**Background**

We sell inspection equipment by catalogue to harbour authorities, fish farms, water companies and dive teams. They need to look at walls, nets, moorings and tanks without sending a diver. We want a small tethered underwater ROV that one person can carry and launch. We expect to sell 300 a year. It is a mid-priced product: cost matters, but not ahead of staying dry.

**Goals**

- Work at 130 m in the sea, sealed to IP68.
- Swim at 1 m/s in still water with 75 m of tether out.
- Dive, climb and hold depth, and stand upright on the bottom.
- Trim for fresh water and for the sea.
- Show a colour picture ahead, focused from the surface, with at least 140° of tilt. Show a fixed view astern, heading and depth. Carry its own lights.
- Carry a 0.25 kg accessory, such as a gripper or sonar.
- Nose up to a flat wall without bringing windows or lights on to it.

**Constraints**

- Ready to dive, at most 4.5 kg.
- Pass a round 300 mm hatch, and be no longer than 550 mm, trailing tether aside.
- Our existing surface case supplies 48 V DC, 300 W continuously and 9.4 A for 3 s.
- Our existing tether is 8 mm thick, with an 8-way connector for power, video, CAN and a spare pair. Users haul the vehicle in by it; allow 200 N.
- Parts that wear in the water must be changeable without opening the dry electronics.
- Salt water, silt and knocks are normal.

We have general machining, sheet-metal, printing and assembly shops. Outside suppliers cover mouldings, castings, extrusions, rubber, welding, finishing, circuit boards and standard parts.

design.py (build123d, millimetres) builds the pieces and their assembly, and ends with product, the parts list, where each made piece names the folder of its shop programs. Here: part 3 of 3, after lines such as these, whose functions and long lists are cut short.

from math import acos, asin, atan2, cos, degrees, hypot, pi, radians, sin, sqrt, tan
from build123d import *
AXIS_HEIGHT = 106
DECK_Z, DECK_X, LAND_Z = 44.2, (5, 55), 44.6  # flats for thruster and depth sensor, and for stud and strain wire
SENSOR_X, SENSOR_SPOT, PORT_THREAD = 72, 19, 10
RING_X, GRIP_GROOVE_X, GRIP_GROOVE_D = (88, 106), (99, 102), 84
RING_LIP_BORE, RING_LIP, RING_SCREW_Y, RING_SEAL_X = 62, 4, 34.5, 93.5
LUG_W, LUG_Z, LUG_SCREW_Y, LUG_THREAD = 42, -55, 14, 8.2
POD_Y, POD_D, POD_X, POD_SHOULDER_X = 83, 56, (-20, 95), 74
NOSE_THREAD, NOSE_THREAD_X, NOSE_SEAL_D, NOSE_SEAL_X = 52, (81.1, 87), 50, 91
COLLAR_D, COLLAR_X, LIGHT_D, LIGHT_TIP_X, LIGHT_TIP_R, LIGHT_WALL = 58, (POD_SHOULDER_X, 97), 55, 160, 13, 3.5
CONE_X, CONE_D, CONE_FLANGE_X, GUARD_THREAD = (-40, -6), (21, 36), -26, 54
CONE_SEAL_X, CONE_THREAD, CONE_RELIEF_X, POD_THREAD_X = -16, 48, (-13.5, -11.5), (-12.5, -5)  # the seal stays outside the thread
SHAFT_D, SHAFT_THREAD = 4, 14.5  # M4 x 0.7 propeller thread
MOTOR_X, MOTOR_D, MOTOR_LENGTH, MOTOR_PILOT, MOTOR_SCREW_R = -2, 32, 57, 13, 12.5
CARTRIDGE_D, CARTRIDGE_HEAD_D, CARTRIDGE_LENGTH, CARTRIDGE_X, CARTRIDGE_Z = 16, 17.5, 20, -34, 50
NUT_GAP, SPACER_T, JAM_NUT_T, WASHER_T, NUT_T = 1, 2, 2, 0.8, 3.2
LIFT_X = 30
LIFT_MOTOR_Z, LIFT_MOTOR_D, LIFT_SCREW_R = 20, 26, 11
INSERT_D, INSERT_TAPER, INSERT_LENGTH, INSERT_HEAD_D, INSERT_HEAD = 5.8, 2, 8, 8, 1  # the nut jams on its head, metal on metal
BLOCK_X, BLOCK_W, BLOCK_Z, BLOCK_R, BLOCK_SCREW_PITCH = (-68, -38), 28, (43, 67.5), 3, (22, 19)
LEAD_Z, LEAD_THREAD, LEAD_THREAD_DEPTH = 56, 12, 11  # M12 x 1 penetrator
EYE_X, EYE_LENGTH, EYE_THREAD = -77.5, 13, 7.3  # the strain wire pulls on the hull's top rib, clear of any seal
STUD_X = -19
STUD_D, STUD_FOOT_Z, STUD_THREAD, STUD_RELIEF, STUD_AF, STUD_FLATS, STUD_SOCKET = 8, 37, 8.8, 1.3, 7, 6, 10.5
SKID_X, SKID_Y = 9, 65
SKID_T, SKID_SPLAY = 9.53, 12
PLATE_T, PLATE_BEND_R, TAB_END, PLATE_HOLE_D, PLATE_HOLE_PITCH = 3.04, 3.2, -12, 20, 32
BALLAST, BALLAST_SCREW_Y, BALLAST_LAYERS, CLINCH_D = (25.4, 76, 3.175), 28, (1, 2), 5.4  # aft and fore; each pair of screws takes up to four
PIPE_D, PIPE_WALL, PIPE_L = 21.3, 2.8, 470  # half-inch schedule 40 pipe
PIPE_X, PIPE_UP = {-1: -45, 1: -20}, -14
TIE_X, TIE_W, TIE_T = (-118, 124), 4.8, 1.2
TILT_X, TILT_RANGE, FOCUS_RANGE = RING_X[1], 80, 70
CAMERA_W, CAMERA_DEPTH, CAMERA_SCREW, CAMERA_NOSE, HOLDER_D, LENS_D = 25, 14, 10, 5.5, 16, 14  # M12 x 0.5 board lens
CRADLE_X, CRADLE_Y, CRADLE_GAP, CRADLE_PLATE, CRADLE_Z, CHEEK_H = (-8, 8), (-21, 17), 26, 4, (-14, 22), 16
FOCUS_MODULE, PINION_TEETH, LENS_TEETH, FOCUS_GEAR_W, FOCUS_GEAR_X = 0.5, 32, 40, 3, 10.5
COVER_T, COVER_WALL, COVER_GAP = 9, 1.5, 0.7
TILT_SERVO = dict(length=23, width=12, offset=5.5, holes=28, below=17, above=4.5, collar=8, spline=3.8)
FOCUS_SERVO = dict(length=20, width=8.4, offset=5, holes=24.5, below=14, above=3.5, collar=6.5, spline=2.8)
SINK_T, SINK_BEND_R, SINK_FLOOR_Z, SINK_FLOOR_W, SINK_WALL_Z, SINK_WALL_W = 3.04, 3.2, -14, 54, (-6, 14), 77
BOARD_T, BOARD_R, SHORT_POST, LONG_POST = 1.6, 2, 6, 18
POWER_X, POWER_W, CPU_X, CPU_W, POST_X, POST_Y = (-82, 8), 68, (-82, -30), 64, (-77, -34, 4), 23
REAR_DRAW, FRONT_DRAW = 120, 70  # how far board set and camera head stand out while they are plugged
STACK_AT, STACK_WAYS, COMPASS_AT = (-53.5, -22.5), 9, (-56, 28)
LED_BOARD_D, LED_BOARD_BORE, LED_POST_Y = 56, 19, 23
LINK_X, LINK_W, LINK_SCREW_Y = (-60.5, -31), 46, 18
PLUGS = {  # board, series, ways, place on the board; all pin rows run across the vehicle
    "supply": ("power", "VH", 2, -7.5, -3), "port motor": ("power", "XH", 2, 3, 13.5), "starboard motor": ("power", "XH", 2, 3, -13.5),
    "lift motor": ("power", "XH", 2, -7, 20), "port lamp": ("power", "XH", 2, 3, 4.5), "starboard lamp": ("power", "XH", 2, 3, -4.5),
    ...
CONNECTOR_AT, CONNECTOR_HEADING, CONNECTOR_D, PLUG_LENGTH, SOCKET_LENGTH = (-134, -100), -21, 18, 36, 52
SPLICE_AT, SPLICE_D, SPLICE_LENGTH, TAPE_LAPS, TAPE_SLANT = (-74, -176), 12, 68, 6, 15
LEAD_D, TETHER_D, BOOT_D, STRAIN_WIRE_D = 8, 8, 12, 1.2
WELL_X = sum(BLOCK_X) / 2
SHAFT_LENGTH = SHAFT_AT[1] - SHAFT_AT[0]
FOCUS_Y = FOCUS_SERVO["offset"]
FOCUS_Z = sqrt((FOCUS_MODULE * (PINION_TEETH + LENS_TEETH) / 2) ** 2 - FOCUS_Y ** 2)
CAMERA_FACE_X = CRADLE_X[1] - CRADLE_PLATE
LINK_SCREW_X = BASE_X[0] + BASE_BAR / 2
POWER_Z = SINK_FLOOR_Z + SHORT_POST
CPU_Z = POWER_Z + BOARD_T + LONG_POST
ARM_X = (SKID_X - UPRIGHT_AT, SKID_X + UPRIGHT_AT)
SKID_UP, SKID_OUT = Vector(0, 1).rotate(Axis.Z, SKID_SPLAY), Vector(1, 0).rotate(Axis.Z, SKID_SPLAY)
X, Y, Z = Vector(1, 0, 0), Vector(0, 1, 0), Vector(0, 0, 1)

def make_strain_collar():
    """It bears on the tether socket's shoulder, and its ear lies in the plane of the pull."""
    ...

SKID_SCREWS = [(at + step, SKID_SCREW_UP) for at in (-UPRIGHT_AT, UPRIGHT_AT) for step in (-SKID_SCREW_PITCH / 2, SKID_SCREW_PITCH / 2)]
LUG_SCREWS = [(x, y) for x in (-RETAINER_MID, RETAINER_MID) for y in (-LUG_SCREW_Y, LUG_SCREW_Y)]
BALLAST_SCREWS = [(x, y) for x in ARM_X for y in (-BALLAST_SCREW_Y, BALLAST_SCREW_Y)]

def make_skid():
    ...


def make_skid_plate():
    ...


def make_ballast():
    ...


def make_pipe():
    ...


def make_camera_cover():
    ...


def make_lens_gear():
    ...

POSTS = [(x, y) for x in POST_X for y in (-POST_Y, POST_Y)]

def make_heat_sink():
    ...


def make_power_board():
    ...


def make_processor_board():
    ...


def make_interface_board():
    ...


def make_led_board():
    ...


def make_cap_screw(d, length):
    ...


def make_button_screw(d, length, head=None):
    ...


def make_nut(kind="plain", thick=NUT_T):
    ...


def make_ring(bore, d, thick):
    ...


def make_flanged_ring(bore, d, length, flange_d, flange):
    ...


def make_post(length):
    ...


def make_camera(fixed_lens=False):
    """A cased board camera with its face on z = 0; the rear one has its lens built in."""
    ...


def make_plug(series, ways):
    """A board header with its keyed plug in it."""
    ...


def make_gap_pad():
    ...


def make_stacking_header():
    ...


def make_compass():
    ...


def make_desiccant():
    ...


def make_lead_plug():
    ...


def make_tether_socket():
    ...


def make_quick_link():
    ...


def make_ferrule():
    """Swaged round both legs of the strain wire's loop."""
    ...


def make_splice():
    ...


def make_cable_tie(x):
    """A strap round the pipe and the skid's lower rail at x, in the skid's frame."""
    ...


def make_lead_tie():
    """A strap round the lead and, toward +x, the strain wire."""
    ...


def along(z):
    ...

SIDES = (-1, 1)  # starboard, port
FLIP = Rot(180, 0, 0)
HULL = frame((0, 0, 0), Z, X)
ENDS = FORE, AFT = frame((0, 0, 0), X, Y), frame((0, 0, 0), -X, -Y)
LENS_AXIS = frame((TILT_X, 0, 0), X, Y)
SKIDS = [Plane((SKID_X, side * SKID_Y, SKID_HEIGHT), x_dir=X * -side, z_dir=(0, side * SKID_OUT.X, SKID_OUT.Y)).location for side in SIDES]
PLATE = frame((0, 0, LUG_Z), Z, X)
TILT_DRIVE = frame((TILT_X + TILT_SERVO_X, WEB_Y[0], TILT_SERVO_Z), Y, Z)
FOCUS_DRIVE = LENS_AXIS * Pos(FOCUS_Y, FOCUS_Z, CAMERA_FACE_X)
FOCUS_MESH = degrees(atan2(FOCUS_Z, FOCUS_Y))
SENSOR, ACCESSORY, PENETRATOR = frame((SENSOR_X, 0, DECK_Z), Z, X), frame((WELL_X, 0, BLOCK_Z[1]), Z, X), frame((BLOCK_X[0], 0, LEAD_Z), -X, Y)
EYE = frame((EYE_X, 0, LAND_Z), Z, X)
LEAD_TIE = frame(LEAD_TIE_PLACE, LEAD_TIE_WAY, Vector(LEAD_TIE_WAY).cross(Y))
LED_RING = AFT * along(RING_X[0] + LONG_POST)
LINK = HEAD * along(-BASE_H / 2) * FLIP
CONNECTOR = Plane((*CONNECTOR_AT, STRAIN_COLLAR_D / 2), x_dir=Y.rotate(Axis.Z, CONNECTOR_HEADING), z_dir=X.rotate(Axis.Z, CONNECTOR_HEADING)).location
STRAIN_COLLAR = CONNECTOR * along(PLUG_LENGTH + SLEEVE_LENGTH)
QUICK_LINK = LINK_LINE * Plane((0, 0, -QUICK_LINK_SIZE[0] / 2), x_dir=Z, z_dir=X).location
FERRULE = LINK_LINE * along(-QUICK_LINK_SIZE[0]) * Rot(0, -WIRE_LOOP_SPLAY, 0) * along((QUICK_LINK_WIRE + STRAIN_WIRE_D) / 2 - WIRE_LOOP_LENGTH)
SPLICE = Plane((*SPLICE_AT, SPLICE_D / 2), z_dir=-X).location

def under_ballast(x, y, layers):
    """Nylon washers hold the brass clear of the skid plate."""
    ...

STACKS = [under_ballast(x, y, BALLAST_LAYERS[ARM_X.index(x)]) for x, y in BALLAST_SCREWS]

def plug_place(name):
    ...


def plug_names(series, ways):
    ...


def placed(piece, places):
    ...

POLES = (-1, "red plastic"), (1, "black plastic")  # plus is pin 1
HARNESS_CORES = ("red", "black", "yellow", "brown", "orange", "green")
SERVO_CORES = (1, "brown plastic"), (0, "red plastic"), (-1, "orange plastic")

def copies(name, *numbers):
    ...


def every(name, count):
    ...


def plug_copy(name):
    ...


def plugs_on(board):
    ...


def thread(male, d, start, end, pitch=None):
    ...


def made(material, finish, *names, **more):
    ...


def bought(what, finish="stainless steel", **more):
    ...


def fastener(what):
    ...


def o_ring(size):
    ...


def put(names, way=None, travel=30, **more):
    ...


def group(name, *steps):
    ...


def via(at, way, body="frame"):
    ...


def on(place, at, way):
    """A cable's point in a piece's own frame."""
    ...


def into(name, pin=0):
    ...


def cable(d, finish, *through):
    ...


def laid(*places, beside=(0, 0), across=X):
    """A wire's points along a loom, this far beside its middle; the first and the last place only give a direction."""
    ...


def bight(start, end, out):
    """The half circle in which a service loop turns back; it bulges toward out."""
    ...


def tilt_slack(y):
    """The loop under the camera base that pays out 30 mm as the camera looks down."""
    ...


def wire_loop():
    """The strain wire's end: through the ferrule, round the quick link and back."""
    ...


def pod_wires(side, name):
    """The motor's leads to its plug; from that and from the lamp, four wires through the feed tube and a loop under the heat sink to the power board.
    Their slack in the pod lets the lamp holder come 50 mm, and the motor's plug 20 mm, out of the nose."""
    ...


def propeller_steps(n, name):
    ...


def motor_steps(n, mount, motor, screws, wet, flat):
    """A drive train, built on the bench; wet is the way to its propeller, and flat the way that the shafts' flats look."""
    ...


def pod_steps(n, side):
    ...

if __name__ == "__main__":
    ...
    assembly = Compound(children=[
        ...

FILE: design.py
        LENS_AXIS * along(FOCUS_GEAR_X) * Rot(0, 0, FOCUS_MESH) * make_lens_gear(),  # Lens gear-1
        LENS_AXIS * along(CRADLE_X[1]) * make_camera_cover(),  # Camera cover-1
        *placed(make_cap_screw(2, 20), [LENS_AXIS * Pos(side * CAMERA_SCREW, -CAMERA_SCREW, CRADLE_X[1] + COVER_T) for side in SIDES]),  # Cover screw
        LINK * make_interface_board(),  # Interface board-1
        *placed(make_cap_screw(2, 6), [LINK * Pos(LINK_SCREW_X, side * LINK_SCREW_Y, BOARD_T) for side in SIDES]
                + [AFT * Pos(side * CAMERA_SCREW, CAMERA_SCREW, RING_X[0] - SINK_T) * FLIP for side in SIDES]),  # Small screw

        HULL * make_heat_sink(),  # Heat sink-1
        *placed(make_cap_screw(3, 8), [AFT * Pos(side * RING_SCREW_Y, 0, RING_X[0] - SINK_T) * FLIP for side in SIDES]),  # Sink screw
        HULL * along(SINK_FLOOR_Z) * make_gap_pad(),  # Thermal pad-1
        *placed(make_post(SHORT_POST), [HULL * Pos(x, y, SINK_FLOOR_Z) for x, y in POSTS]),  # Short standoff
        HULL * along(POWER_Z) * make_power_board(),  # Power board-1
        *placed(make_post(LONG_POST), [HULL * Pos(x, y, POWER_Z + BOARD_T) for x, y in POSTS[:4]] + [AFT * Pos(side * LED_POST_Y, 0, RING_X[0]) for side in SIDES]),  # Long standoff
        HULL * Pos(*STACK_AT, POWER_Z + BOARD_T) * make_stacking_header(),  # Stacking header-1
        HULL * along(CPU_Z) * make_processor_board(),  # Processor board-1
        HULL * Pos(*COMPASS_AT, CPU_Z + BOARD_T) * make_compass(),  # Compass module-1
        AFT * along(RING_X[0] + CAMERA_DEPTH) * make_camera(fixed_lens=True),  # Rear camera-1
        LED_RING * make_led_board(),  # LED board-1
        *placed(make_button_screw(3, 5), [HULL * Pos(x, y, (CPU_Z if x < 0 else POWER_Z) + BOARD_T) for x, y in POSTS]
                + [LED_RING * Pos(side * LED_POST_Y, 0, BOARD_T) for side in SIDES]),  # Board screw
        HULL * Pos(sum(CPU_X) / 2, 0, SINK_FLOOR_Z - SINK_T) * make_desiccant(),  # Desiccant-1
        *placed(make_plug("VH", 2), map(plug_place, plug_names("VH", 2))),  # Plug VH2
        *placed(make_plug("XH", 2), map(plug_place, plug_names("XH", 2))),  # Plug XH2
        *placed(make_plug("PH", 2), map(plug_place, plug_names("PH", 2))),  # Plug PH2
        *placed(make_plug("PH", 3), map(plug_place, plug_names("PH", 3))),  # Plug PH3
        *placed(make_plug("PH", 4), map(plug_place, plug_names("PH", 4))),  # Plug PH4
        *placed(make_plug("PH", 6), map(plug_place, plug_names("PH", 6))),  # Plug PH6
        *placed(make_plug("ZH", 3), map(plug_place, plug_names("ZH", 3))),  # Plug ZH3
        *placed(make_plug("ZH", 6), map(plug_place, plug_names("ZH", 6))),  # Plug ZH6

        PLATE * make_skid_plate(),  # Skid plate-1
        *placed(make_ring(4.3, 9, WASHER_T), [PLATE * Pos(x, y, -PLATE_T) * FLIP for x, y in LUG_SCREWS]),  # Plate washer
        *placed(make_button_screw(4, 10), [PLATE * Pos(x, y, -PLATE_T - WASHER_T) * FLIP for x, y in LUG_SCREWS]),  # Plate screw
        *placed(make_skid(), SKIDS),  # Skid
        *placed(make_button_screw(4, 20), [skid * Pos(x, up, SKID_T / 2) for skid in SKIDS for x, up in SKID_SCREWS]),  # Skid screw
        *placed(make_nut("lock"), [skid * Pos(x, up, -SKID_T / 2 - PLATE_T) * FLIP for skid in SKIDS for x, up in SKID_SCREWS]),  # Skid nut
        *placed(make_flanged_ring(4, CLINCH_D, 0.9, 7.9, 2), [PLATE * Pos(x, y, 0) for x, y in BALLAST_SCREWS]),  # Clinch nut
        *placed(make_ballast(), [under_ballast(x, 0, layer + 1) for x, layers in zip(ARM_X, BALLAST_LAYERS) for layer in range(layers)]),  # Ballast
        *placed(make_ring(4.3, 9, WASHER_T), [under_ballast(x, y, 0) for x, y in BALLAST_SCREWS] + [stack * FLIP for stack in STACKS]),  # Ballast washer
        *placed(make_cap_screw(4, 20), [stack * FLIP * along(WASHER_T) for stack in STACKS]),  # Ballast screw
        *placed(make_pipe(), [Pos(PIPE_X[side] - SKID_X, 0, 0) * skid * Pos(0, PIPE_UP, (SKID_T + PIPE_D) / 2) for side, skid in zip(SIDES, SKIDS)]),  # Pipe
        *placed(make_cable_tie(TIE_X[0]), [Pos(TIE_X[0] - SKID_X, 0, 0) * skid for skid in SKIDS]),  # Rear cable tie
        *placed(make_cable_tie(TIE_X[1]), [Pos(TIE_X[1] - SKID_X, 0, 0) * skid for skid in SKIDS]),  # Front cable tie

        LEAD_TIE * make_lead_tie(),  # Lead tie-1
        CONNECTOR * make_lead_plug(),  # Lead plug-1
        CONNECTOR * along(PLUG_LENGTH) * make_tether_socket(),  # Tether socket-1
        STRAIN_COLLAR * make_strain_collar(),  # Strain collar-1
        QUICK_LINK * make_quick_link(),  # Quick link-1
        FERRULE * make_ferrule(),  # Wire ferrule-1
        SPLICE * make_splice(),  # Tether splice-1
    ])

    ALUMINIUM, STAINLESS, ACETAL, ANODISED = "aluminium 6061-T6", "stainless steel 316", "acetal (POM)", "#18181b anodised"
    THRUSTER_MOTOR = "coreless brushed DC motor 48 V 85 W, 32 x 57, 0.12 N m continuous, ball bearings, with leads"
    LIFT_MOTOR = "coreless brushed DC motor 48 V 45 W, 26 x 57, 0.05 N m continuous, ball bearings, with leads"
    TILT_UNIT, FOCUS_UNIT = "micro servo 5 V 0.25 N m, 180 degrees, 23 x 12, splined output", "sub-micro servo 5 V 0.08 N m, 180 degrees, 20 x 8.4, splined output"
    BOARDS = {"power": "Power board-1", "cpu": "Processor board-1", "led": "LED board-1", "link": "Interface board-1"}
    CAMERA_THREADS = [thread(False, 2, (x, y, 0), (x, y, -CAMERA_DEPTH)) for x in (-CAMERA_SCREW, CAMERA_SCREW) for y in (-CAMERA_SCREW, CAMERA_SCREW)]
    SKID_WAYS = [Vector(0, side * SKID_OUT.X, SKID_OUT.Y) for side in SIDES]

    product = {
        "name": "Tethered micro ROV",
        "yearly": 300,
        "pieces": {
            **made(ALUMINIUM, ANODISED, "Hull ring", "Retaining ring", "Feed tube", "Lift mount"),

            **made(ALUMINIUM, ANODISED, "Hull tube", threads=[thread(False, 5, (0, LAND_Z, STUD_X), (0, LAND_Z - STUD_THREAD, STUD_X))]),
            **made(ALUMINIUM, ANODISED, "Pod tube", threads=[thread(True, NOSE_THREAD, *NOSE_THREAD_X), thread(False, CONE_THREAD, *POD_THREAD_X)]),
            **made(ALUMINIUM, ANODISED, "Tail cone", threads=[thread(True, GUARD_THREAD, CONE_FLANGE_X, POD_X[0]), thread(True, CONE_THREAD, CONE_RELIEF_X[1], CONE_X[1])]),
            **made(ALUMINIUM, "aluminium", "Motor mount", "Lift adapter", "Lamp holder"),
            **made("aluminium 5052-H32", "aluminium", "Heat sink"),
            **made("aluminium 5052-H32", ANODISED, "Skid plate"),
            **made(STAINLESS, "stainless steel", "Tie rod", "Coupling", "Pivot pin"),
            **made(STAINLESS, "stainless steel", "Propeller shaft", threads=[thread(True, SHAFT_D, SHAFT_LENGTH, SHAFT_LENGTH - SHAFT_THREAD)]),
            **made(STAINLESS, "stainless steel", "Float stud", threads=[thread(True, 5, STUD_FOOT_Z, LAND_Z - STUD_RELIEF)]),
            **made(STAINLESS, "blackened steel", "Strain collar"),
            **made("mild steel S235", "zinc steel", "Motor shield"),
            **made("brass C360", "brass", "Cartridge core", "Ballast"),
            **made("acrylic", "clear", "Camera dome"),
            **made("acrylic", "#6fcf86 clear", "Cartridge body"),
            **made("PC", "#9aa6ad frosted translucent plastic", "Light dome", threads=[thread(False, NOSE_THREAD, COLLAR_X[0], NOSE_THREAD_X[1])]),
            **made("PA6-GF30", "black plastic", "Port propeller", "Starboard propeller", "Lift propeller"),
            **made(ACETAL, "#2b2b2e plastic", "Guard", threads=[thread(False, GUARD_THREAD, POD_X[0], CONE_FLANGE_X - 0.5)]),
            **made(ACETAL, "black plastic", "Termination block", "Camera base", "Cradle", "Camera cover", "Tilt gear", "Focus pinion", "Lens gear"),
            **made("HDPE", "black plastic", "Skid"),
            **made("PVC", "white plastic", "Pipe"),
            **made("foam", "#f4e23c plastic", "Float"),  # rigid polyurethane of 0.22 g/cm3 with an integral skin
            **made("FR4", "green plastic", "Power board", "Processor board", "Interface board", "LED board"),

            "Thruster motor": bought(THRUSTER_MOTOR, "zinc steel", grams=197, threads=[thread(False, 3, (0, s * MOTOR_SCREW_R, 0), (0, s * MOTOR_SCREW_R, -5)) for s in SIDES]),
            "Thruster rotor": bought(THRUSTER_MOTOR, grams=45),
            "Lift motor": bought(LIFT_MOTOR, "zinc steel", grams=129, threads=[thread(False, 2, (0, s * LIFT_SCREW_R, 0), (0, s * LIFT_SCREW_R, -5)) for s in SIDES]),
            "Lift rotor": bought(LIFT_MOTOR, grams=27),
            "Tilt servo": bought(TILT_UNIT, "black plastic", grams=12),
            "Tilt servo spline": bought(TILT_UNIT, "brass", grams=1, threads=[thread(False, 2, 11.8, 6.8)]),
            "Focus servo": bought(FOCUS_UNIT, "black plastic", grams=4.5),
            "Focus servo spline": bought(FOCUS_UNIT, "brass", grams=0.8, threads=[thread(False, 2, 9.3, 4.3)]),
            "Front camera": bought("colour camera module 12 V 1.2 W, 570 lines, 25 x 25", "black paint", grams=18, threads=[thread(False, 12, CAMERA_NOSE, -4, 0.5), *CAMERA_THREADS]),
            "Lens": bought("board lens 3.6 mm M12 x 0.5, knurled barrel", "black paint", grams=5, threads=[thread(True, 12, 0, -8, 0.5)]),
            "Rear camera": bought("monochrome camera module 12 V 1 W with lens, 25 x 25", "black paint", grams=22, threads=CAMERA_THREADS),
            "Lamp": bought("halogen reflector lamp MR11 GU4 24 V 20 W", "chrome", material="glass", grams=14),  # cooled through the dome by the water: 60 s at most in air
            "Lamp socket": bought("ceramic lamp socket GU4", "white paint", material="ceramic", grams=6),
            "Depth sensor": bought("pressure sensor 20 bar 5 V, M10 x 1", material=STAINLESS, grams=16, threads=[thread(True, PORT_THREAD, 0, -10)]),
            "Accessory port": bought("underwater bulkhead socket 4-pin M10 x 1 with blanking cap", "black plastic", grams=7, threads=[thread(True, PORT_THREAD, 0, -6)]),
            "Lead penetrator": bought("potted cable gland M12 x 1 for 8 mm cable, 30 bar", "black plastic", grams=12, threads=[thread(True, LEAD_THREAD, 0, -8)]),
            "Lead plug": bought("underwater inline plug 8-pin 10 A", "black plastic", grams=22, threads=[thread(True, 14, PLUG_LENGTH, PLUG_LENGTH + 10)]),
            "Tether socket": bought("underwater inline socket 8-pin 10 A with locking sleeve, moulded on the tether's aramid member", "black plastic", grams=26, threads=[thread(False, 14, 0, 11)]),
            "Tether splice": bought("resin cable splice connector 12 x 68", "black plastic", grams=9),
            "Quick link": bought("quick link 2.5 mm", "#4b2f9a paint", material=STAINLESS, grams=2.5),
            "Wire ferrule": bought("swaged ferrule for 1.2 mm wire rope", "black paint", material=STAINLESS, grams=0.5),
            "Strain wire eye": bought("swaged eye terminal M4 for 1.2 mm wire rope", material=STAINLESS, grams=1),
            "Compass module": bought("compass module 5 V, I2C", "blue plastic", grams=2),
            "Thermal pad": bought("self-adhesive thermal gap pad 3 W/m K, 62 x 26 x 7", "#8fa3c0 rubber", material="silicone", grams=26),  # drawn squeezed to 6
            "Stacking header": bought("board stacking connector 2 x 9, 2.54 pitch, 18 high", "black plastic", grams=2),
            "Desiccant": bought("indicating silica gel pack 10 g", "white plastic", grams=10),
            **{f"Plug {series}{ways}": bought(f"JST {series} {ways}-way connector, header and keyed plug", "white plastic", grams=0.3 * ways)
               for series, ways in sorted({plug[1:3] for plug in PLUGS.values()})},
            "Motor plug": bought("JST SM 2-way inline connector 3 A, keyed plug and socket with latch", "black plastic", grams=1),
            "Short standoff": bought("aluminium hex spacer M3 x 6 male-female", "aluminium", grams=0.4, threads=[thread(True, 3, 0, -5), thread(False, 3, SHORT_POST, SHORT_POST - 4)]),
            "Long standoff": bought("aluminium hex spacer M3 x 18 male-female", "aluminium", grams=1.1, threads=[thread(True, 3, 0, -5), thread(False, 3, LONG_POST, LONG_POST - 4)]),
            "Horn screw": bought("servo horn screw M2 x 4 with collar", grams=0.2, threads=[thread(True, 2, 0, -4)]),
            "Pivot bush": bought("flanged polymer bush 5 x 7 x 5, flange 11 x 1", "grey plastic", material="PA6", grams=0.2),
            "Drive pin": bought("grooved pin ISO 8740, 2.5 x 8", material=STAINLESS, grams=0.3),
            "Lip seal": bought("high-pressure rotary shaft seal 5 x 10 x 4, 25 bar at 1 m/s, sprung lip on a PTFE back-up ring", "black rubber", material="rubber NBR", grams=0.4),  # it meets 15 bar at 1.2 m/s
            "Cartridge oil": bought("white mineral oil ISO VG 32, 0.3 ml", "#d9d27a clear", material="mineral oil", grams=0.3),
            "Propeller insert": bought("headed heat-set insert M4 x 8, tapered and knurled", material=STAINLESS, grams=1, threads=[thread(False, SHAFT_D, -INSERT_HEAD, INSERT_LENGTH)]),
            "Lens spring": bought("wave spring washer 12.2 x 16 x 0.1, 1.4 free", material="stainless spring steel 301", grams=0.07, flexible=True),
            "Lead tie": bought("cable tie 3.6 x 100", "grey plastic", material="PA6", grams=0.3, flexible=True),
            "Rear cable tie": bought("cable tie 4.8 x 200", "#ff8a50 plastic", material="PA6", grams=1, flexible=True),
            "Front cable tie": bought("cable tie 4.8 x 160", "#ff8a50 plastic", material="PA6", grams=1, flexible=True),
            "Float washer": bought("large washer ISO 7093 5.3 x 15", material=STAINLESS, grams=1.5),
            "Shaft washer": bought("nylon spacer washer 5.3 x 12 x 2", "white plastic", material="PA6", grams=0.2),
            "E-clip": bought("DIN6799 3.2", flexible=True),
            **dict.fromkeys(("Bearing inner ring", "Bearing outer ring"), bought("BEARING 624")),
            **dict.fromkeys(("Rod washer", "Plate washer", "Ballast washer"), bought("NYLON M4", "white plastic")),
            "Hull O-ring": o_ring("82x2"), "Dome O-ring": o_ring("83x2"), "Cone O-ring": o_ring("45.5x2"), "Neck O-ring": o_ring("26.5x2"),
            "Port O-ring": o_ring("11x1.5"), "Penetrator O-ring": o_ring("13x1.5"), "Block O-ring": o_ring("18x1.5"),
            "Collar O-ring": bought("ORING 50x1.5", "black rubber", material="rubber EPDM"),  # free of the plasticisers that craze polycarbonate
            **dict.fromkeys(("Feed O-ring", "Cartridge O-ring"), o_ring("13.5x1.5")),
            **{name: bought(f"ORING {size}", "red rubber", material="silicone") for name, size in (("Light O-ring", "47.5x1.5"), ("Holder O-ring", "41x1.5"))},
            **{name: fastener(what) for name, what in {
                "Rod nut": "ISO4032 M4", "Propeller nut": "ISO4035 M4", "Acorn nut": "DIN1587 M4", "Skid nut": "ISO10511 M4", "Clinch nut": "CLINCH M4",
                "Eye washer": "ISO7089 M4", "Eye screw": "ISO7380 M4x8", "Float screw": "ISO7380 M5x10", "Plate screw": "ISO7380 M4x10",
                "Skid screw": "ISO7380 M4x20", "Board screw": "ISO7380 M3x5", "Pod screw": "ISO4762 M3x8", "Flange screw": "ISO4762 M3x8",
                "Block screw": "ISO4762 M3x30", "Block washer": "ISO7089 M3", "Adapter screw": "ISO4026 M3x8", "Clocking pin": "ISO2338 2.5x16",
                "Ballast screw": "ISO4762 M4x20", "Base screw": "ISO4762 M3x10", "Sink screw": "ISO4762 M3x8", "Mount screw": "ISO4762 M2.5x8",
                "Socket screw": "ISO4762 M2x4", "Servo screw": "ISO4762 M2x6", "Small screw": "ISO4762 M2x6", "Cover screw": "ISO4762 M2x20",
                "Motor screw": "ISO10642 M3x8", "Lift motor screw": "ISO10642 M2x8", "Set screw": "ISO4026 M3x3"}.items()},
        },
        "bodies": {
            "frame": ["Hull tube-1"],
            **{f"{name.lower()} propeller": [f"{name} propeller-1", rotor, *copies("Set screw", 2 * n - 1, 2 * n), *copies("E-clip", 2 * n - 1, 2 * n),
                                             *[f"{piece}-{n}" for piece in ("Propeller shaft", "Propeller nut", "Propeller insert", "Coupling", "Bearing inner ring")]]
               for n, name, rotor in ((1, "Starboard", "Thruster rotor-1"), (2, "Port", "Thruster rotor-2"), (3, "Lift", "Lift rotor-1"))},
            "cradle": ["Cradle-1", "Tilt gear-1", "Drive pin-1", "Focus servo-1", "Front camera-1", "Lens spring-1", "Camera cover-1",
                       *every("Pivot pin", 2), *every("Cover screw", 2), *copies("Servo screw", 3, 4)],
            "tilt drive": ["Tilt servo spline-1", "Tilt gear-2", "Horn screw-1"],
            "focus drive": ["Focus servo spline-1", "Focus pinion-1", "Horn screw-2"],
            "lens": ["Lens-1", "Lens gear-1"],
        },
        # Sealing bores keep their anodising. Stainless screws and fittings in wet aluminium threads are set in anaerobic sealant, which locks them and keeps the water out;
        # the float stud takes the high-strength grade, and the tail cones and the screws of the drive trains a medium thread locker.
        # No anaerobic touches a plastic: light domes and guards are screwed on by hand, with pure silicone grease on their threads and O-rings
        "joins": [
            *[[f"Clocking pin-{n}", f"Hull ring-{n}", "press"] for n in (1, 2)],
            *[[f"Lip seal-{n}", f"Cartridge body-{(n + 1) // 2}", "press"] for n in range(1, 7)],
            *[[f"Cartridge O-ring-{n}", seat, "press"] for n, seat in ((1, "Tail cone-1"), (2, "Tail cone-2"), (3, "Lift mount-1"))],  # pushed in by hand and held by the ring's friction
            *[[f"E-clip-{n}", f"Propeller shaft-{(n + 1) // 2}", "snap"] for n in range(1, 7)],
            *[[f"Propeller insert-{n}", f"{name} propeller-1", "press"] for n, name in enumerate(("Starboard", "Port", "Lift"), 1)],
            *[[f"Lamp-{n}", f"Lamp socket-{n}", "press"] for n in (1, 2)],  # pins in spring contacts
            *[[copy, "Camera base-1", "press"] for copy in every("Pivot bush", 2)],
            *[[copy, "Cradle-1", "press"] for copy in ("Pivot pin-1", "Pivot pin-2", "Drive pin-1")],
            *[[copy, "Tilt gear-1", "press"] for copy in ("Pivot pin-2", "Drive pin-1")],
            ["Tilt gear-2", "Tilt servo spline-1", "press"], ["Focus pinion-1", "Focus servo spline-1", "press"], ["Lens gear-1", "Lens-1", "press"],
            *[[copy, "Skid plate-1", "press"] for copy in every("Clinch nut", 4)],
            ["Motor shield-1", "Lift motor-1", "glue"],
            ["Desiccant-1", "Heat sink-1", "glue"], ["Thermal pad-1", "Heat sink-1", "glue"],  # self-adhesive, and peeled off to change
            *[[plug_copy(name), BOARDS[plug[0]], "solder"] for name, plug in PLUGS.items()],  # the header is soldered and its plug pulls out
            ["Stacking header-1", "Power board-1", "solder"],
            *[[copy, "Processor board-1", "solder"] for copy in ("Stacking header-1", "Compass module-1")],
            *[[f"{end} cable tie-{n}", f"{piece}-{n}", "tie"] for end in ("Rear", "Front") for n in (1, 2) for piece in ("Pipe", "Skid")],
            ["Strain collar-1", "Tether socket-1", "glue"],  # bedded in polyurethane before the tether is spliced on; the shoulder takes the pull
            ["Quick link-1", "Strain collar-1", "linked"],
        ],
        "joints": [
            {"name": "starboard thruster", "type": "hinge", "on": "frame", "moves": "starboard propeller", "at": [CARTRIDGE_X, -POD_Y, AXIS_HEIGHT], "axis": [1, 0, 0]},
            {"name": "port thruster", "type": "hinge", "on": "frame", "moves": "port propeller", "at": [CARTRIDGE_X, POD_Y, AXIS_HEIGHT], "axis": [1, 0, 0]},
            {"name": "vertical thruster", "type": "hinge", "on": "frame", "moves": "lift propeller", "at": [LIFT_X, 0, AXIS_HEIGHT + LIFT_MOTOR_Z], "axis": [0, 0, 1]},
            {"name": "tilt", "type": "hinge", "on": "frame", "moves": "cradle", "at": [TILT_X, 0, AXIS_HEIGHT], "axis": [0, 1, 0], "range": [-TILT_RANGE, TILT_RANGE]},
            {"name": "tilt servo", "type": "hinge", "on": "frame", "moves": "tilt drive", "at": list(TILT_DRIVE.position), "axis": [0, 1, 0]},
            {"name": "focus", "type": "screw", "pitch": 0.5, "on": "cradle", "moves": "lens", "at": [TILT_X + FOCUS_GEAR_X, 0, AXIS_HEIGHT], "axis": [1, 0, 0], "range": [-FOCUS_RANGE, FOCUS_RANGE]},
            {"name": "focus servo", "type": "hinge", "on": "cradle", "moves": "focus drive", "at": list(FOCUS_DRIVE.position), "axis": [1, 0, 0]},
        ],
        "couples": [
            {"follows": "tilt servo", "drive": "tilt", "ratio": -1, "between": ["Tilt gear-2", "Tilt gear-1"]},
            {"follows": "focus servo", "drive": "focus", "ratio": -LENS_TEETH / PINION_TEETH, "between": ["Focus pinion-1", "Lens gear-1"]},
        ],
        "bends": [["Lens spring-1", "Lens-1"], ["Lens spring-1", "Lens gear-1"]],
        # At full speed a main propeller and its seals take 0.082 N m for 11.6 N; the vertical one takes 0.035 N m for 6.5 N diving, or 3.5 N rising, when its jet goes round the hull.
        # Main motors have 75 mN m/A and 6.6 ohm, the vertical one 70 mN m/A and 12.5 ohm. At full speed they lose 10 and 4 W through their mounts to the water, and their windings rise 45 and 30 K.
        "drives": [
            *[{"joint": f"{name} thruster", "by": [f"Thruster motor-{n}", f"Thruster rotor-{n}"], "rated": 0.1, "peak": 0.2, "speed": 4200 * 6} for n, name in ((1, "starboard"), (2, "port"))],
            {"joint": "vertical thruster", "by": ["Lift motor-1", "Lift rotor-1"], "rated": 0.045, "peak": 0.09, "speed": 4500 * 6},
            {"joint": "tilt", "by": ["Tilt servo-1", "Tilt servo spline-1"], "rated": 0.15, "peak": 0.23, "speed": 60},
            {"joint": "focus", "by": ["Focus servo-1", "Focus servo spline-1"], "rated": 0.05, "peak": 0.09, "speed": 90},
        ],
        "tools": [{"on": "Skid plate-1", "at": [SKID_X, 0, AXIS_HEIGHT + LUG_Z - PLATE_T], "payload_kg": 0.25}],  # estimate: a gripper or sonar in place of ballast
        "balances": True,  # it swims
        # Rails: 48 V 6.3 A (9.4 A for 3 s) from the control case, by tether, lead, penetrator and 1 mm2 wires (contacts SVH-41T) to power board J1;
        #   with an accessory the vehicle takes 5 A with all drives at their rating and 8.2 A with all at their peak;
        #   every branch has a time-lag fuse that this supply can open: F1 3 A for reservoir, clamp and 12 V, F2 and F3 2 A and F4 1 A for the bridges, F5 1.5 A for the lamps, F6 0.5 A for the accessory;
        #   12 V 1 A from converter U4, of which gate drivers, cameras, LEDs and 5 V take 0.97 A at most;
        #   12 V 1 A for the accessory port alone from converter U5, which limits a short to 1.5 A and which the processor switches;
        #   5 V 0.1 A on the power board and on the processor board, and 5 V 2 A on the interface board for the servos (0.9 and 0.4 A at most).
        # Starboard, port and vertical motor: MOSFET bridges Q10 to Q36, plugs J2, J3, J4, and for the first two a plug in the pod. A shunt and an amplifier in each motor's lead
        #   read its true current at any duty; comparators hold it to its peak (2.75, 2.75 and 1.33 A), and the processor after 2 s to its rating (1.4, 1.4 and 0.7 A).
        #   The processor switches off a motor whose duty and current then still show no speed.
        # Lamps (0.83 A, in series, faded in): dimmer Q1, plugs J5 and J6. Motor and lamp wires are red and black, 0.33 mm2 (AWG 22), as the XH and SM contacts take.
        # Processor board: CAN, video and spare pair J2, accessory port J3, camera head J4, depth sensor J5, rear camera J6, LED ring J7, compass J8.
        # Interface board: harness J1, tilt servo J2, camera ribbon J3, focus servo J4; each servo has its own driver and potentiometer.
        # The data lead and both cameras (0.1 A each) end in JST ZH plugs (1 A, AWG 26 to 28), which fit none of the PH headers of harness, servos and depth sensor.
        # TVS arrays D1 and D2 clamp the tether's CAN and video pairs beside the processor board's J2.
        # Stop: the control case's main switch cuts the 48 V; when CAN falls silent the processor opens all three bridges.
        # Service loops leave 40 mm or more to spare while the board set or the camera head stands outside the hull to be plugged. Every lead has its keyed plug before it is fitted,
        #   and the plugs pass the feed tubes and ports. Data, accessory, depth and camera leads are bundles of 3 to 6 cores drawn as one
        "cables": [
            cable(LEAD_D, "black rubber", on(PENETRATOR, (0, 0, 22), Z), via((-122, 0, 54.5), (-1, 0, -0.3)), on(LEAD_TIE, (0, 0, 0), Z),
                  via((-180, -44, -60), (0, -0.6, -1)), via((-163, -78, -95), (1, -1, -0.3)), on(CONNECTOR, (0, 0, 0), Z)),
            cable(BOOT_D, "#d8c21c rubber", on(CONNECTOR, (0, 0, PLUG_LENGTH + SOCKET_LENGTH), Z), via((-28, -155, -99), -Y), on(SPLICE, (0, 0, 0), Z)),
            cable(TETHER_D, "#ece45a rubber", on(SPLICE, (0, 0, SPLICE_LENGTH), Z), via((-270, -166, -102), (-1, 0.15, 0)), via((-440, -122, -102), (-1, 0.3, 0))),
            cable(STRAIN_WIRE_D, "black plastic", on(EYE, (-EYE_LENGTH, 0, 1.5), -X), via((-106, 0, 50.5), (-1, 0, 0.15)), via((-121, 0, 49.6), (-1, 0, -0.3)),
                  on(LEAD_TIE, ((LEAD_D + STRAIN_WIRE_D) / 2, 0, 0), Z), via((-158, -17, 0), (0.15, -0.4, -1)),
                  via((-137, -52, -88), (0.3, -0.5, -1)), via((-122, -78, -100), (1, -0.9, 0)), *wire_loop()),
            *pod_wires(-1, "starboard"), *pod_wires(1, "port"),
            *[cable(1.4, finish, via((LIFT_X - LIFT_SCREW_R, 0.75 * pole, LIFT_MOTOR_Z - MOTOR_LENGTH), -Z), via((14.5, 0.75 * pole, -41.5), -X),
                    *laid((14, 0, -41), (5, 0, -40), (-8, -4, -36), *bight((-34, -7, -36), (-34, 7, -34), -X), (-8, 6, -31), (7, 6, -24), (12, 6, -13), (12, 5, 8), (10, 6, 22),
                          (3, 13, 26), (-5, 19, 20), (-7, 20, 8), beside=(0.75 * pole, 0), across=Y),
                    into("lift motor", 1.25 * pole)) for pole, finish in POLES],
            *[cable(2, finish, via((BLOCK_X[0] + 8, 1.1 * pole, LEAD_Z + 1.5), X), via((WELL_X + 3, 1.1 * pole, 48), -Z), via((WELL_X + 3, 1.1 * pole, 36), -Z),
                    *laid((-50, 0, 28), (-42, 0, 28), (-28, 2, 28), (-11, 4, 28), (-1, 5, 18), (-10, 6, 8), (-19, 5, 8), (-27, 1, 15), (-22, -3, 23), (-13, -3, 22), (-8, -3, 15),
                          beside=(1.1 * pole, 0), across=Y), into("supply", 2 * pole)) for pole, finish in POLES],
            *[cable(2, finish, start, via((WELL_X - 0.5, 3.5 * side, 48), -Z),
                    *laid(*[(x, side * y, z) for x, y, z in ((-53.5, 3.5, 48), (-53.5, 3.5, 36), (-56, 4, 30), (-63, 5, 27.5), (-72, 10, 30), (-72, 20, 32), (-62, 24, 32), (-40, 24, 32),
                                                             *bight((-8, 24, 32), (-8, 7.5, 32), X), (-22, 7.5, 32), (-35, 7, 31), (-42, 7, 27))]),
                    into(plug))
              for plug, finish, side, start in (("data", "grey plastic", -1, via((BLOCK_X[0] + 8, -3.2, LEAD_Z - 1), X)),
                                                ("accessory", "blue plastic", 1, via((WELL_X - 0.5, 3.5, BLOCK_Z[1] - 6), -Z)))],
            cable(1.6, "grey plastic", on(SENSOR, (0, 0, -10), -Z),
                  *laid((72, 0, 29), (73, -8, 27), (73, -22, 25), (64, -27, 23), (55, -22, 26), (56, -8, 28), (56, 10, 29), (47, 20, 30), (30, 23, 32), (12, 28, 26),
                        (-20, 29, 24), *bight((-72, 29.5, 24), (-72, 17, 24), -X), (-52, 16, 26), (-41, 14, 28), (-34, 12, 26)), into("depth")),
            *[cable(0.8, f"{colour} plastic", on(plug_place("head in"), (0, 2 * pin - 5, 8), Z),
                    *laid((56, -6, -33), (49, -9, -36), (41, -15, -35.5), (30, -17, -35), (19, -14, -33), (13, -8, -24), (12, -6, -5), (12, -5, 14), (8, -6, 25), (0, -16, 27),
                          (-12, -27, 23), (-36, -29, 21), *bight((-72, -29, 21), (-72, -17, 22), -X), (-50, -15, 26), (-41, -13, 27.5), (-34, -11, 26),
                          beside=(0.9 * (pin % 2 - 0.5), 0.9 * (1 - pin // 2))), into("head out", 5 - 2 * pin)) for pin, colour in enumerate(HARNESS_CORES)],
            cable(1.6, "yellow plastic", via((-97, 0, CAMERA_W / 2), Z), via((-84, 0, 29), X), into("rear camera")),
            *[cable(1.2, finish, on(plug_place("led in"), (0, -pole, 8), Z), via((-83, 12 + pole, 28), X), into("led out", pole)) for pole, finish in POLES],
            *[cable(0.9, finish, on(TILT_DRIVE, (-11, -core, -TILT_SERVO["below"]), -Z), via((78, -15 + core, -17), (0.2, 0, -1)), via((74.5, -12 + 1.5 * core, -32), -X),
                    into("tilt servo", -2 * core)) for core, finish in SERVO_CORES],
            cable(0.6, "white plastic", via((TILT_X + CAMERA_FACE_X - CAMERA_DEPTH, 0, 0), -X, "cradle"), *tilt_slack(0), into("front camera")),
            *[cable(0.9, finish, via((TILT_X + CAMERA_FACE_X - FOCUS_SERVO["below"], FOCUS_Y + core, FOCUS_Z), -X, "cradle"), via((TILT_X - 15, FOCUS_Y + core, 11), -Z, "cradle"),
                    via((TILT_X - 18, FOCUS_Y + core, 0), (-1, 0, -1), "cradle"), *tilt_slack(9 + core), into("focus servo", -2 * core)) for core, finish in SERVO_CORES],
        ],
        "order": [
            put("Hull tube-1"),
            *motor_steps(3, "Lift adapter-1", ["Lift motor-1", "Lift rotor-1"], every("Lift motor screw", 2), Z, X),
            group("lift unit", put("Lift mount-1"), put("Neck O-ring-1", -Z, 15), put("@motor 3", -Z, 70), put("Adapter screw-1", -Y), put("Adapter screw-2", Y), put("Motor shield-1", -Z, 50)),
            put("@lift unit", Z, 90), put(every("Flange screw", 2), Z, 50),
            put("Port O-ring-2", Z), put("Depth sensor-1", Z), put("Strain wire eye-1", Z), put("Eye washer-1", Z), put("Eye screw-1", Z),
            group("termination", put("Termination block-1"), put("Port O-ring-1", Z), put("Accessory port-1", Z), put("Penetrator O-ring-1", -X), put("Lead penetrator-1", -X),
                  put("Block O-ring-1", -Z)),
            put("@termination", Z), put(every("Block washer", 4), Z), put(every("Block screw", 4), Z, 45), put("Float stud-1", Z, 45),
            *pod_steps(1, -1), *pod_steps(2, 1),

            group("LED ring", put("LED board-1"), put(plugs_on("led"), X)),
            group("processor", put("Processor board-1"), put([*plugs_on("cpu"), "Compass module-1"], Z)),
            group("power", put("Power board-1"), put([*plugs_on("power"), "Stacking header-1"], Z)),
            group("board set", put("Heat sink-1"), put("Rear camera-1", -X), put(copies("Small screw", 3, 4), X), put("Thermal pad-1", Z),
                  put(every("Short standoff", 6), Z), put("@power", Z), put(every("Long standoff", 4), Z), put("@processor", Z), put(every("Board screw", 6), Z), put("Desiccant-1", -Z)),
            group("rear end", put("Hull ring-2"), put("Clocking pin-2", X), put("Hull O-ring-2", X, 12), put("@board set", X, 40), put(every("Sink screw", 2), X, 110),
                  put(copies("Long standoff", 5, 6), -X, 40), put("@LED ring", -X), put(copies("Board screw", 7, 8), -X)),
            put("@rear end", -X, REAR_DRAW),

            group("cradle", put("Cradle-1"), put("Drive pin-1", Y), put("Tilt gear-1", Y), put(["Focus servo-1", "Focus servo spline-1"], -X), put(copies("Servo screw", 3, 4), -X),
                  put("Front camera-1", -X), put("Lens spring-1", X), put("Lens-1", X), put("Lens gear-1", X), put("Focus pinion-1", X), put("Horn screw-2", X),
                  put("Camera cover-1", X), put(every("Cover screw", 2), X)),
            group("tilt servo", put(["Tilt servo-1", "Tilt servo spline-1"]), put("Tilt gear-2", Y)),
            group("camera head", put("Camera base-1"), put("@tilt servo", X, 70), put(copies("Servo screw", 1, 2), -Y, 50), put("Horn screw-1", Y),
                  put("Pivot bush-1", path=[[0, 8, 0], [20, 0, 0]]), put("Pivot bush-2", path=[[0, -8, 0], [20, 0, 0]]), put("@cradle", X, 40), put("Pivot pin-1", -Y), put("Pivot pin-2", Y),
                  put("Interface board-1", -Z), put(plugs_on("link"), -Z), put(copies("Small screw", 1, 2), -Z)),
            group("front end", put("Hull ring-1"), put("Clocking pin-1", -X), put("Hull O-ring-1", -X, 12), put("@camera head", -X, 60), put(every("Base screw", 2), -X, 60)),
            put("@front end", X, FRONT_DRAW),

            put("Dome O-ring-1", X), put("Camera dome-1", X, 40), put("Retaining ring-1", X, 50),
            put("Dome O-ring-2", -X), put("Camera dome-2", -X, 40), put("Retaining ring-2", -X, 50),
            put(every("Tie rod", 4), X, 290), put(every("Rod washer", 4), X), put(every("Acorn nut", 4), X),
            put(copies("Rod washer", 5, 6, 7, 8), -X), put(every("Rod nut", 4), -X), put(copies("Acorn nut", 5, 6, 7, 8), -X),
            *propeller_steps(1, "Starboard"), *propeller_steps(2, "Port"), *propeller_steps(3, "Lift"), put(every("Guard", 2), -X, 130),

            group("skid set", put("Skid plate-1"), put(every("Clinch nut", 4), Z),
                  *[step for n, way in enumerate(SKID_WAYS) for step in (put(f"Skid-{n + 1}", way), put(every("Skid screw", 8)[4 * n:4 * n + 4], way), put(every("Skid nut", 8)[4 * n:4 * n + 4], -way, 15))]),
            put("@skid set", -Z, 40), put(every("Plate washer", 4), -Z), put(every("Plate screw", 4), -Z),
            put(every("Ballast washer", 4), -Z), *[put(copy, -Z, 50) for copy in every("Ballast", sum(BALLAST_LAYERS))],
            put(copies("Ballast washer", 5, 6, 7, 8), -Z), put(every("Ballast screw", 4), -Z),
            put("Float-1", Z, 60), put("Float washer-1", Z), put("Float screw-1", Z),
            *[put(f"Pipe-{n + 1}", Y * side, 40) for n, side in enumerate(SIDES)], put([*every("Rear cable tie", 2), *every("Front cable tie", 2)], in_place="tied"),
            put("Lead plug-1", -Y), *[put(copy, X.rotate(Axis.Z, CONNECTOR_HEADING)) for copy in ("Tether socket-1", "Strain collar-1")], put("Tether splice-1", Z),
            put("Wire ferrule-1", -X, 10), put("Quick link-1", in_place="opened"), put("Lead tie-1", in_place="tied"),
        ],
        "show": [
            {"light": True, "seconds": 0.3},
            {"move": {"vertical thruster": -1080, "tilt": 70}, "seconds": 1.4},
            {"move": {"port thruster": 1440, "starboard thruster": -1440, "vertical thruster": -1440, "tilt": 0}, "seconds": 1.6, "steady": True},
            {"move": {"port thruster": 2160, "starboard thruster": -720, "tilt": -70, "focus": 60}, "seconds": 1.4},
            {"move": {"vertical thruster": 0, "tilt": 0, "focus": -30}, "seconds": 1.4},
        ],
        # Trim: with the pipes it displaces 4 litres and floats by 0.15 N; its buoyancy acts 16 mm above its weight.
        # Three spare ballast plates of 0.45 N come with it: one goes aft without the pipes, and one at each end at sea
        "spec": {"grams": 4000, "volts": 48, "watts": 300, "ip": 68},
    }
